We want a shiny gold metal yo-yo for beginners of about eight and up, sold in toy shops beside the plastic ones. It's a cheap product and we plan on 200,000 a year. The string should be easy to land on and the yo-yo should come back on a plain tug. Kids should also be able to hold it by its two sides, between finger and thumb, while it's still spinning. They will tangle the string round the middle, so it has to open without tools.

It has to fit our pack, so 65 mm across and 45 mm wide at most, and no more than 55 g or it hurts a small finger. It runs on ordinary polyester string, 1.3 mm thick and 1 m long. Wear parts should be sizes that yo-yo shops already stock. Count on 5,000 rpm from a good throw, a 30 N jerk at the string's end and a 10 N hold on the sides. A rough 70 N squeeze on the sides or the rim mustn't break or bend it. Sales would love to print "3 minutes of spin" on the pack, so tell me honestly whether we can. No sharp edge within reach, and under 100 ppm of lead in every part.

We make small metal and plastic goods. Hard tools are fine at this volume, but assembly is bench hands with simple presses, and there's nobody to balance or adjust each toy. It has to run smoothly as it comes together.

## Design

**What the throw asks for**

A yo-yo stores its throw in its rim, so I want the metal far out, but 55 g is the ceiling. The string has to find the gap by itself. With halves whose flat sides face each other, a beginner must hit a slot about 3 mm wide. I turn the halves round into two cups, back to back, so the opening narrows from about 30 mm at the rims to the string gap. The cups' hollow outer sides then leave room for the finger hold.

Each cup could be turned from bar. At 55 mm diameter and 17.1 mm deep, that is 109 g of aluminium for a cup of about 12 g, so nine tenths becomes swarf, 400,000 times a year. I press it from sheet instead, in 1 mm aluminium 5052-H32. The two shells weigh about 24 g and everything else about 23 g. In 1.5 mm sheet the total would be 59 g, and in 1 mm steel over 90 g. Using the full 65 mm of the pack brings the 1 mm aluminium version to about 56 g, also too much. So it is 55 mm across and 37 mm wide.

The press wants one even wall that opens towards the mouth, with inside bend radii of at least one thickness. The lip curls inwards through 235 degrees to a 4 mm round. That hides the cut edge and puts more than 2.5 g per shell near the largest radius. The curl stays open by about 1 mm so that it rinses out. Polishing comes before the curl and gold anodising comes last, so the finish isn't bent.

**The gap, and coming back on a tug**

A string looped on a plain axle rubs all the time it sleeps, so the loop sits on a ball bearing. I take the trade's R188, 6.35 x 12.7 mm, in its narrow 3.175 mm width. It gives a 2.8 mm gap. One strand has 0.75 mm free on each side, while two slack strands take up 2.6 mm and soon catch on the walls, which starts the return. The wide R188 would open the gap to 4.4 mm. That suits trick play later, but not a beginner's tug.

Two silicone rings do the gripping, 19 x 14.5 x 1 mm, the size shops sell. They need a groove, and the bearing's outer ring needs a recess beside it. The land between the two is only 0.6 mm wide, narrower than the sheet is thick, so I can't press it into the shell. A die-cast zinc seat carries both and fills a 1.8 mm pocket in the shell. The recess clears the outer ring by about 0.2 mm a side, far too little for the string to enter.

**Joining a half, and the two halves**

Each half has a turned brass hub, tapped M4. Its 11.05 mm pilot carries a straight knurl that bites into the 11 mm holes of shell and seat. The knurl centres them without play and carries the child's twist. The 15 mm flange bears on the cup's floor, and the pilot's rim is staked over the seat, so an unscrewed half stays whole. Journal, collar, pilot and flange are cut in one chucking, so they run true to each other.

An M4 x 14 set screw with a nylon patch joins the hubs. Their 7.8 mm collars stop on the bearing's inner ring, which is 8.2 mm across, and leave the outer ring free. The clamping path is all metal, so the gap doesn't depend on plastic. Centred, the screw has 6.7 mm in each hub. Run fully into one, it still has 5.1 mm in the other.

**Holding it while it spins**

The simplest hold is a loose button on a plain pin. At 10 N a side, with friction of 0.2 on a 2.9 mm radius, two buttons drag with 11.6 mN·m. The rotor has about 12,000 g·mm² and would stop from 5,000 rpm in half a second. So each side gets a sealed MR115 ball bearing, 5 x 11 x 4 mm, with a cap on its outer ring.

The bearing needs a post. A brass one doesn't give, so it would need a very close fit to hold the ring without overloading it. I mould a polycarbonate carrier round the hub instead, with a hollow post. A bead near the tip, 5.06 mm ± 0.04, squeezes into the 5 mm bore. The root is 4.95 mm and stays clear, so the fit doesn't strain it.

The cap is clear polycarbonate, 19 mm across, and its closed face keeps fingers off the spinning post. Three ribs grip the outer ring. A ledge passes the squeeze through the bearing to the post's shoulder, and the skirt stays 0.6 mm clear of the carrier. The cap lies 3 mm below the rim in a 47 mm mouth, which leaves 14 mm all round for a fingertip.

Moulding asks for draft on the skirt, boss and base. The bead stands only 0.055 mm a side, so it strips from the warm mould. The pads are cut from adhesive-backed sheet on a steel-rule die. Bearings, axle and string are bought.

**Order at the bench**

1. Press a hub with its carrier into a shell from the cup side.
2. Press the seat on from the gap side and stake the hub's rim.
3. Stick in the pad.
4. Press the side bearing on by its inner ring, then push on the cap.
5. Screw the axle into one half, slip on the centre bearing and screw on the other half.
6. Loop the string round the bearing.

**Against the brief**

- Size: met, 55 mm across and 37 mm wide against 65 and 45, with the caps inside the rims.
- Mass: met, 47 g and under 2 g of string, against 55 g.
- String landing and return on a tug: to be tested. The pads are drawn flush, so sheet 0.1 mm over size stands that much proud. The gap still keeps 2.6 mm.
- Side hold at 10 N: to be tested for how long it spins on.
- Opening without tools: to be tested. The halves unscrew by hand, but an eight-year-old has to overcome the drag of the nylon patch, so its torque must be set to a child's grip.
- Stock wear parts: met for the string, the R188 and the 19 mm pads. The MR115 is a standard bearing, but whether yo-yo shops stock it is still to be checked.
- 30 N jerk: to be tested with the bought bearing and string. The hubs have plenty in hand: each journal takes 15 N on 19 mm², or 0.8 MPa in shear, where even soft brass bears over 40.
- 70 N on the sides: open. Pushed sideways at the cap's edge, 4.5 mm above the post's root, it gives 315 N·mm / 11.6 mm³ = 27 MPa, against a yield near 60. The root's 0.15 mm fillet about doubles that, and a squeeze on the cap's very edge can bend the post harder still, with up to 70 N x 9.5 mm = 665 N·mm. So the post isn't shown to hold, and its root needs a brass core carried up from the hub. Such a push may also rock the cap off, which calls for a catch behind the ring.
- 70 N on the rim: to be tested. I estimate about 115 MPa in the shell's floor, against a yield of 195.
- Smooth running without balancing: to be tested. The shell's hole may sit 0.035 mm off centre, so 11.8 g at 5,000 rpm pulls with 0.11 N.
- Three minutes of spin: missed. My rough estimate of air and bearing drag gives about one minute. A weight ring would help, but it costs another part and eats the mass limit. Don't print the claim.
- Sharp edges: to be tested. The curled lip keeps the shell's cut edge out of reach, but the cap's parting line runs round its grip, so samples must be checked for flash.
- Lead: to be tested on each batch. Unleaded brass is ordered under 100 ppm and the zinc under 50.
- Cheap: not costed. Tools, three bearings a toy and bench time must be priced before release.
- Simple presses: open for the stake. It's drawn for an orbiting ring punch, so please say whether your bench has one.

Two more risks stay open. The cap's push fit keeps the plastic under tension, so first samples should be aged with the bearing's grease and checked for crazing; if they craze, the ribs must grip less. The cap also comes off by hand, and a tight one may take a loose side bearing with it. Both are small parts, so the pack needs the under-three warning, and the bead must be made to outgrip the ribs and any catch.

design.py (build123d, millimetres) builds the pieces and their assembly, and ends with product, the parts list, where each made piece names the folder of its shop programs. Its other words: bodies: what moves as one, the first standing still; joins: how the copies of a body hold; joints: a tree, each at 0 in the pose drawn; cables: drawn only; order: each copy with the way it comes from, and how far; show: about six seconds of the product at work; set: formed after fitting; spins: how it spins; yearly: how many are made in a year; spec: the ratings, loads, sizes and flows of such a product; tolerances: datums, sizes and fits that matter, by piece.

FILE: design.py
"""Metal butterfly yo-yo with a clear side cap on a ball bearing in each cup."""
from math import cos, radians, sin, sqrt, tan

from build123d import *

# Every z is measured along the axle from the middle of the string gap.
DIAMETER, WIDTH = 55, 37
GAP = 2.8  # a tug brings it back; the wide R188 opens it to 4.4 for bind play
RIM_R, WALL_Z = DIAMETER / 2, GAP / 2
DRAFT, ROUND, LEAD_IN, EDGE = 1, 0.4, 0.3, 0.15

# Shell: its corners and bend radii lie on the middle of the sheet
SHEET = 1
BEND, LIP_R = 1.5 * SHEET, 2 * SHEET  # step and lip are eased to a radius of one thickness inside
POCKET_R, POCKET_DEPTH, POCKET_SLOPE = 10.3, 1.8, 30  # takes the seat, and raises the cup's floor
POCKET_Z = WALL_Z + POCKET_DEPTH
FLOOR_Z, FLOOR_R = POCKET_Z + SHEET, 13.1
STEP = (21.4, 6.5), (21.8, 8.1), (23.5, 8.5)  # r and z of its foot, the top of its riser and the end of its land
SHOULDER_Z, SHOULDER_BEND = 15.6, 3
LIP_Z = WIDTH / 2 - LIP_R
CURL = 235  # degrees: the cut edge lies out of reach, and a 1 mm slot stays open for rinsing
PILOT_HOLE = 11  # in shell and seat

# Centre bearing, flat and narrow size C (R188)
CENTRE_BORE, CENTRE_D, CENTRE_W, CENTRE_INNER_D = 6.35, 12.7, 3.175, 8.2

# Standard 19 mm response pad, and its seat
PAD_D, PAD_BORE, PAD_T = 19, 14.5, 1
RECESS_D, RECESS_Z = CENTRE_D + 0.4, 1.9
SEAT_PLAY, SEAT_DRAFT = 0.1, 5

# Axle, an M4 socket set screw
AXLE_D, AXLE_L, SOCKET_AF, SOCKET_DEPTH = 4, 14, 2, 2.5

# Side bearing, MR115-2RS
SIDE_BORE, SIDE_D, SEAL_BORE, SEAL_D = 5, 11, 7, 9.8
SIDE_W, SEAL_T, RING_PLAY = 4, 0.4, 0.1
SIDE_FACE_Z = 14
SIDE_Z = SIDE_FACE_Z - SIDE_W

# Hub
JOURNAL_D, JOURNAL_Z = CENTRE_BORE - 0.01, 0.3  # slides in the R188's bore
COLLAR_D, COLLAR_Z = 7.8, CENTRE_W / 2  # bears on its inner ring only
PILOT_D = PILOT_HOLE + 0.05  # its straight knurl stands 0.15 over this, and centres and keys shell and seat; drawn plain
FLARE, STAKE_D = 0.5, 10  # an orbiting ring punch spreads the pilot's rim into the seat's countersink
FLANGE_D, FLANGE_T = 15, 1.2
NECK_D, ANCHOR_D, ANCHOR_W, HUB_TOP = 5.6, 7.6, 1.2, 9
HUB_BORE, THREAD_Z = 3.3, 8.6  # the tap's lead ends beyond the axle; the plain end shuts on the mould's pin
NECK_Z = FLOOR_Z + FLANGE_T
ANCHOR_Z = NECK_Z + ANCHOR_W

# Hub carrier
BASE_D, BASE_TOP = 17, NECK_Z + 1
LOBES, LOBE_R, LOBE_W, LOBE_T, LOBE_ROUND = 6, 11.4, 4.2, 1.3, 1.2
BOSS_D, BOSS_TOP, POST_SHOULDER_D = 10.4, 8.2, 6.6
POST_D = SIDE_BORE - 0.05  # clear in the MR115's bore, so that the fit doesn't strain the post's root
BEAD_D, BEAD_W = SIDE_BORE + 0.06, 0.8  # tight in that bore; the hollow plastic gives, and strips warm from the mould
POST_BORE, POST_TOP = 2, SIDE_FACE_Z - 0.5
BEAD_Z = POST_TOP - LEAD_IN - BEAD_W

# Cap
CAP_D, CAP_Z, CAP_EDGE, CAP_FLARE = 19, 15.5, 1, 1.4
SKIRT_D, SKIRT_Z = 15, BASE_TOP + 0.6
SKIRT_BORE, LEDGE_D, FACE_T = 12.4, 10, 1
RIBS, RIB_ANGLE, RIB_LEAD, GRIP_D = 3, 10, 1.2, SIDE_D - 0.08  # they grip the MR115's outer ring
FACETS, FACET_R, FACET_W, FACET_ANGLE, FACET_DEPTH = 6, 8, 1.6, 27, 0.6

# String
STRING_D, FINGER_LOOP_D = 1.3, 16
KNOT_X = -28


def lean(height, angle=DRAFT):
    return height * tan(radians(angle))


def corners(sketch, *points):
    """The sketch's vertices at these points."""
    return [sketch.vertices().sort_by_distance(point)[0] for point in points]


def shell_line(start, top):
    """The middle of the sheet, from the radius start to the height top on the straight rim."""
    mid = SHEET / 2
    return FilletPolyline(
        (start, POCKET_Z + mid), (POCKET_R, POCKET_Z + mid),
        (POCKET_R + lean(POCKET_DEPTH, POCKET_SLOPE), WALL_Z + mid), (FLOOR_R, WALL_Z + mid),
        *STEP, (RIM_R - mid, SHOULDER_Z), (RIM_R - mid, top), radius=[BEND] * 6 + [SHOULDER_BEND])


def make_shell(straight_rim=0):
    """With straight_rim: the pressing, before that length of rim is curled."""
    with BuildPart() as shell:
        with BuildSketch(Plane.XZ):
            with BuildLine():
                shell_line(SHEET, LIP_Z + straight_rim)
                if not straight_rim:
                    CenterArc((RIM_R - LIP_R, LIP_Z), LIP_R - SHEET / 2, 0, CURL)
                offset(amount=SHEET / 2, kind=Kind.INTERSECTION)
            make_face()
        revolve(axis=Axis.Z)
        if straight_rim:
            split(bisect_by=Plane.XY.offset(LIP_Z + straight_rim), keep=Keep.BOTTOM)
        Cylinder(PILOT_HOLE / 2, 2 * FLOOR_Z, mode=Mode.SUBTRACT)
    return shell.part


def make_seat():
    """It fills the shell's pocket and backs its floor. Its groove holds the pad flush; its recess clears the R188's outer ring."""
    back_r = POCKET_R - lean(SHEET / 2, 45 - POCKET_SLOPE / 2) - SEAT_PLAY
    back, rim = (back_r, POCKET_Z), (back_r + lean(POCKET_DEPTH, POCKET_SLOPE), WALL_Z)
    groove_z, taper = WALL_Z + PAD_T, lean(PAD_T, SEAT_DRAFT)
    outer_lip, inner_lip, recess_lip = (PAD_D / 2 + taper, WALL_Z), (PAD_BORE / 2 - taper, WALL_Z), (RECESS_D / 2, WALL_Z)
    with BuildPart() as seat:
        with BuildSketch(Plane.XZ) as section:
            Polygon(
                (PILOT_HOLE / 2, POCKET_Z), (PILOT_HOLE / 2, RECESS_Z + FLARE), (PILOT_HOLE / 2 + FLARE, RECESS_Z),
                (RECESS_D / 2 - lean(RECESS_Z - WALL_Z, SEAT_DRAFT), RECESS_Z), recess_lip, inner_lip,
                (PAD_BORE / 2, groove_z), (PAD_D / 2, groove_z), outer_lip, rim, back, align=None)
            fillet(corners(section, back), SHEET)
            fillet(corners(section, recess_lip, inner_lip, outer_lip, rim), EDGE)
            chamfer(corners(section, (PILOT_HOLE / 2, POCKET_Z)), EDGE)
        revolve(axis=Axis.Z)
    return seat.part


def ring(outside, bore, width):
    with BuildPart() as part:
        with BuildSketch():
            Circle(outside / 2)
            Circle(bore / 2, mode=Mode.SUBTRACT)
        extrude(amount=width)
    return part.part


def make_response_pad():
    """Self-adhesive; it fills the seat's groove, flush with the wall."""
    return ring(PAD_D, PAD_BORE, PAD_T)


def make_axle():
    with BuildPart() as axle:
        Cylinder(AXLE_D / 2, AXLE_L, align=(Align.CENTER, Align.CENTER, Align.MAX))
        chamfer(axle.edges().filter_by(GeomType.CIRCLE), LEAD_IN)
        with BuildSketch():
            RegularPolygon(SOCKET_AF / 2, 6, major_radius=False)
        extrude(amount=-SOCKET_DEPTH, mode=Mode.SUBTRACT)
    return axle.part


def make_hub(staked=True):
    """The half's nut, tapped M4, and its rivet: shell and seat are clamped between its flange and its staked rim."""
    steps = [
        (JOURNAL_D, JOURNAL_Z, COLLAR_Z), (COLLAR_D, COLLAR_Z, RECESS_Z), (PILOT_D, RECESS_Z, FLOOR_Z),
        (FLANGE_D, FLOOR_Z, NECK_Z), (NECK_D, NECK_Z, HUB_TOP), (ANCHOR_D, ANCHOR_Z, ANCHOR_Z + ANCHOR_W)]
    with BuildPart() as hub:
        with BuildSketch(Plane.XZ) as section:
            for d, low, high in steps:
                with Locations((0, low)):
                    Rectangle(d / 2, high - low, align=Align.MIN)
            chamfer(corners(section, (JOURNAL_D / 2, JOURNAL_Z)), LEAD_IN)
            if staked:
                r, dent = PILOT_HOLE / 2, FLARE * sqrt(PILOT_D / STAKE_D / 2)  # the punch's groove gives the flare its metal
                Polygon((r, RECESS_Z), (r + FLARE, RECESS_Z), (r, RECESS_Z + FLARE), align=None)
                with Locations((STAKE_D / 2, RECESS_Z)):
                    RegularPolygon(dent, 4, mode=Mode.SUBTRACT)
            else:
                chamfer(corners(section, (PILOT_D / 2, RECESS_Z)), EDGE)
            Rectangle(HUB_BORE / 2, HUB_TOP, align=Align.MIN, mode=Mode.SUBTRACT)
            Rectangle(AXLE_D / 2, THREAD_Z, align=Align.MIN, mode=Mode.SUBTRACT)
        revolve(axis=Axis.Z)
    return hub.part


def make_hub_carrier():
    """Moulded round the hub's flange, neck and anchor. The MR115's inner ring is pressed over its post's bead, down to the shoulder."""
    edge = (BASE_D / 2 - lean(BASE_TOP - FLOOR_Z), BASE_TOP)
    root, top = (BOSS_D / 2, BASE_TOP), (BOSS_D / 2 - lean(BOSS_TOP - BASE_TOP), BOSS_TOP)
    foot, tip, mouth = (POST_D / 2, SIDE_Z), (BEAD_D / 2, POST_TOP), (POST_BORE / 2, POST_TOP)
    with BuildPart() as carrier:
        with BuildSketch(Plane.XY.offset(FLOOR_Z)):
            with PolarLocations(LOBE_R / 2, LOBES):
                RectangleRounded(LOBE_R, LOBE_W, LOBE_ROUND)
        extrude(amount=LOBE_T)
        draft(carrier.faces().filter_by(Plane.XY, reverse=True), Plane.XY.offset(FLOOR_Z), 3 * DRAFT)
        with BuildSketch(Plane.XZ) as boss:
            Polygon(
                (0, FLOOR_Z), (BASE_D / 2, FLOOR_Z), edge, root, top, (POST_SHOULDER_D / 2, SIDE_Z),
                foot, (POST_D / 2, BEAD_Z - BEAD_W), (BEAD_D / 2, BEAD_Z), tip,
                mouth, (POST_BORE / 2 - lean(POST_TOP - HUB_TOP), HUB_TOP), (0, HUB_TOP), align=None)
            fillet(corners(boss, edge, root, top, mouth), ROUND)
            fillet(corners(boss, foot), EDGE)
            chamfer(corners(boss, tip), LEAD_IN)
        revolve(axis=Axis.Z)
        add(make_hub(), mode=Mode.SUBTRACT)
        Cylinder(NECK_D / 2, 2 * HUB_TOP, mode=Mode.SUBTRACT)
    return carrier.part


def make_cap():
    """It is pushed on to the MR115's outer ring, up to the ledge, and rocks off. Its clear face keeps fingers off what spins."""
    edge_z, roof_z = CAP_Z - CAP_EDGE, CAP_Z - FACE_T
    neck, rim = (SKIRT_D / 2, edge_z - CAP_FLARE), (CAP_D / 2 - lean(CAP_EDGE, 3 * DRAFT), CAP_Z)
    ledge, roof = (SKIRT_BORE / 2 - lean(SIDE_FACE_Z - SKIRT_Z), SIDE_FACE_Z), (LEDGE_D / 2 - EDGE, roof_z)
    with BuildPart() as cap:
        with BuildSketch(Plane.XZ) as section:
            Polygon(
                (SKIRT_BORE / 2, SKIRT_Z), (SKIRT_D / 2 - lean(edge_z - CAP_FLARE - SKIRT_Z), SKIRT_Z), neck,
                (CAP_D / 2, edge_z), rim, (0, CAP_Z), (0, roof_z), roof, (LEDGE_D / 2, SIDE_FACE_Z), ledge, align=None)
            fillet(corners(section, neck, rim, roof, ledge), ROUND)
        revolve(axis=Axis.Z)
        with BuildSketch(Plane.XZ, mode=Mode.PRIVATE) as side:
            Polygon(
                (GRIP_D / 2, SIDE_FACE_Z), (GRIP_D / 2, SIDE_Z), (SKIRT_BORE / 2, SIDE_Z - RIB_LEAD), (SKIRT_BORE / 2, SIDE_FACE_Z), align=None)
        rib = revolve(side.sketch, Axis.Z, RIB_ANGLE, mode=Mode.PRIVATE)
        with PolarLocations(0, RIBS, -RIB_ANGLE / 2):
            add(rib)
        with BuildSketch(Plane.XZ, mode=Mode.PRIVATE) as groove:
            with Locations((FACET_R, CAP_Z)):
                Trapezoid(FACET_W, FACET_DEPTH, 80, rotation=180, align=(Align.CENTER, Align.MIN))
            fillet(groove.vertices().group_by(Axis.Y)[0], ROUND)
        facet = revolve(groove.sketch, Axis.Z, FACET_ANGLE, mode=Mode.PRIVATE)
        with PolarLocations(0, FACETS):
            add(facet, mode=Mode.SUBTRACT)
    return cap.part


# Each bearing's balls and cage are drawn as part of its outer ring
def make_centre_bearing_inner_ring():
    return ring(CENTRE_INNER_D, CENTRE_BORE, CENTRE_W)


def make_centre_bearing_outer_ring():
    return ring(CENTRE_D, CENTRE_INNER_D + RING_PLAY, CENTRE_W)


def make_side_bearing_inner_ring():
    with BuildPart() as inner:
        add(ring(SEAL_BORE - RING_PLAY, SIDE_BORE, SIDE_W))
        chamfer(inner.edges().filter_by(GeomType.CIRCLE).group_by(SortBy.RADIUS)[0], EDGE)
    return inner.part


def make_side_bearing_outer_ring():
    with BuildPart() as outer:
        add(ring(SIDE_D, SEAL_BORE, SIDE_W))
        with Locations((0, 0, 0), (0, 0, SIDE_W)):
            Cylinder(SEAL_D / 2, 2 * (SEAL_T + RING_PLAY), mode=Mode.SUBTRACT)
    return outer.part


def make_side_bearing_seal():
    return ring(SEAL_D, SEAL_BORE, SEAL_T)


CENTRE, AXIS = [0, 0, RIM_R], [0, 1, 0]

if __name__ == "__main__":
    halves = [Location(CENTRE, (tilt, 0, 180 / LOBES)) for tilt in (90, -90)]
    near = halves[0]
    seal_levels = SIDE_Z + RING_PLAY, SIDE_FACE_Z - RING_PLAY - SEAL_T
    assembly = Compound(children=[
        *[half * make_shell() for half in halves],  # Shell
        *[half * make_seat() for half in halves],  # Seat
        *[half * Pos(Z=WALL_Z) * make_response_pad() for half in halves],  # Response pad
        *[half * make_hub_carrier() for half in halves],  # Hub carrier
        *[half * make_hub() for half in halves],  # Hub
        near * Pos(Z=AXLE_L / 2) * make_axle(),  # Axle-1
        near * Pos(Z=-COLLAR_Z) * make_centre_bearing_inner_ring(),  # Centre bearing inner ring-1
        near * Pos(Z=-COLLAR_Z) * make_centre_bearing_outer_ring(),  # Centre bearing outer ring-1
        *[half * Pos(Z=SIDE_Z) * make_side_bearing_inner_ring() for half in halves],  # Side bearing inner ring
        *[half * Pos(Z=SIDE_Z) * make_side_bearing_outer_ring() for half in halves],  # Side bearing outer ring
        *[half * Pos(Z=z) * make_side_bearing_seal() for half in halves for z in seal_levels],  # Side bearing seal
        *[half * make_cap() for half in halves],  # Cap
    ])


def side_bearing(n):
    return [f"Side bearing inner ring-{n}", f"Side bearing outer ring-{n}", f"Side bearing seal-{2 * n - 1}", f"Side bearing seal-{2 * n}"]


def string_path():
    r, loop_r = (CENTRE_D + STRING_D) / 2, FINGER_LOOP_D / 2
    turn = [radians(a) for a in range(0, 361, 45)]
    eye = [["string ring", [-r * cos(a), 0, RIM_R - r * sin(a)], [sin(a), 0, -cos(a)]] for a in turn]
    loop = [["string ring", [KNOT_X - loop_r * sin(a), loop_r * (1 - cos(a)), STRING_D / 2], [-cos(a), sin(a), 0]] for a in turn]
    return eye + loop


def half_steps(n, out):
    """One half, built on its shell; out is the way along y toward its cap."""
    cup_side, gap_side = {"from": [0, out, 0], "travel": 20}, {"from": [0, -out, 0], "travel": 15}
    return {"group": f"half {n}", "steps": [
        {"put": [f"Shell-{n}"]},
        # The carrier is moulded round the hub, not pushed on
        {"group": f"hub {n}", "steps": [{"put": [f"Hub-{n}"]}, {"put": [f"Hub carrier-{n}"], **cup_side}]},
        {"put": [f"@hub {n}"], **cup_side},
        {"put": [f"Seat-{n}"], **gap_side},
        {"put": [f"Response pad-{n}"], **gap_side},
        {"put": side_bearing(n), **cup_side},
        {"put": [f"Cap-{n}"], **cup_side}]}


CENTRE_BEARING = {"bought": "ball bearing R188 6.35 x 12.7 x 3.175, oiled", "material": "stainless steel 420", "finish": "steel"}
SIDE_BEARING = {"bought": "ball bearing MR115-2RS 5 x 11 x 4", "material": "bearing steel 100Cr6", "finish": "steel"}
NEAR_SIDE = {"from": [0, -1, 0], "travel": 20}

product = {
    "name": "Metal yo-yo with side caps",
    "yearly": 200000,
    "pieces": {
        "Shell": {"folder": "shell", "material": "aluminium 5052-H32", "finish": "gold anodised"},  # bright-dipped, anodised 8 um and dyed after the curl
        "Seat": {"folder": "seat", "material": "zinc", "finish": "nickel"},  # Zamak 3: under 50 ppm of lead
        "Response pad": {"folder": "response_pad", "material": "silicone", "finish": "white rubber"},
        "Hub carrier": {"folder": "hub_carrier", "material": "PC", "finish": "clear"},
        "Hub": {"folder": "hub", "material": "brass C260", "finish": "brass", "set": True},  # unleaded: ordered under 100 ppm, for a toy
        "Cap": {"folder": "cap", "material": "PC", "finish": "clear"},
        "Axle": {"bought": f"ISO4026 M4x{AXLE_L} with nylon patch"},
        "Centre bearing inner ring": CENTRE_BEARING,
        "Centre bearing outer ring": CENTRE_BEARING,
        "Side bearing inner ring": SIDE_BEARING,
        "Side bearing outer ring": SIDE_BEARING,
        "Side bearing seal": {**SIDE_BEARING, "material": "rubber NBR", "finish": "#3c3c78 rubber"},
    },
    "bodies": {
        "rotor": ["Shell-1", "Shell-2", "Axle-1"],  # the halves turn as one, but unscrew by hand to clear a knot
        "string ring": ["Centre bearing outer ring-1"],
        "near cap": ["Cap-1", *side_bearing(1)[1:]],
        "far cap": ["Cap-2", *side_bearing(2)[1:]],
    },
    "joins": [[f"{a}-{n}", f"{b}-{n}", how] for n in (1, 2) for a, b, how in (
        ("Hub carrier", "Hub", "overmould"),
        ("Hub", "Shell", "press"),
        ("Hub", "Seat", "stake"),
        ("Response pad", "Seat", "glue"),  # by its adhesive backing
        ("Hub carrier", "Side bearing inner ring", "press"),
        ("Cap", "Side bearing outer ring", "press"))],
    "joints": [
        {"name": "sleep", "type": "hinge", "on": "rotor", "moves": "string ring", "at": CENTRE, "axis": AXIS},
        {"name": "near cap", "type": "hinge", "on": "rotor", "moves": "near cap", "at": CENTRE, "axis": AXIS},
        {"name": "far cap", "type": "hinge", "on": "rotor", "moves": "far cap", "at": CENTRE, "axis": AXIS},
    ],
    "spins": {"axis": AXIS, "at": CENTRE},
    "cables": [{"d": STRING_D, "finish": "white fabric", "through": string_path()}],
    "order": [  # the axle and the near half are screwed in, and the string is looped on last
        half_steps(2, 1),
        {"put": ["@half 2"]},
        {"put": ["Axle-1"], **NEAR_SIDE},
        {"put": ["Centre bearing inner ring-1", "Centre bearing outer ring-1"], **NEAR_SIDE},
        half_steps(1, -1),
        {"put": ["@half 1"], **NEAR_SIDE},
    ],
    "show": [
        {"move": {"spin": 720, "sleep": -720}, "seconds": 2.5, "steady": True},
        {"move": {"spin": 1800, "sleep": -1800, "near cap": -1080, "far cap": -1080}, "seconds": 3.5, "steady": True},
    ],
    "tolerances": {
        "Shell": {"datums": [[FLANGE_D / 2, 0, FLOOR_Z], [RIM_R, 0, LIP_Z - EDGE]],
                  "features": [{"at": [PILOT_HOLE / 2, 0, POCKET_Z + SHEET / 2], "size": [-0.05, 0.05], "position": 0.07}]},
        "Hub": {"features": [{"at": [JOURNAL_D / 2, 0, COLLAR_Z - LEAD_IN], "size": "h7"}]},
        "Hub carrier": {"features": [{"at": [BEAD_D / 2, 0, BEAD_Z + BEAD_W / 2], "size": [-0.04, 0.04]}]},
        "Cap": {"features": [{"at": [GRIP_D / 2, 0, SIDE_Z + SIDE_W / 2], "size": [-0.05, 0.045]}]},
    },
    "spec": {"size": [DIAMETER, WIDTH, DIAMETER], "use": "toy", "rpm": 5000, "loads": [  # the string's jerk, then a hard pinch on cap and rim
        {"on": "Centre bearing outer ring-1", "newtons": 30, "way": [0, 0, 1]},
        {"on": "Cap-1", "newtons": 70, "way": AXIS},
        {"on": "Cap-1", "newtons": 70, "way": [0, 0, -1]},
        {"on": "Shell-1", "newtons": 70, "way": AXIS, "at": [0, -WIDTH / 2, DIAMETER - LIP_R]}]},
}
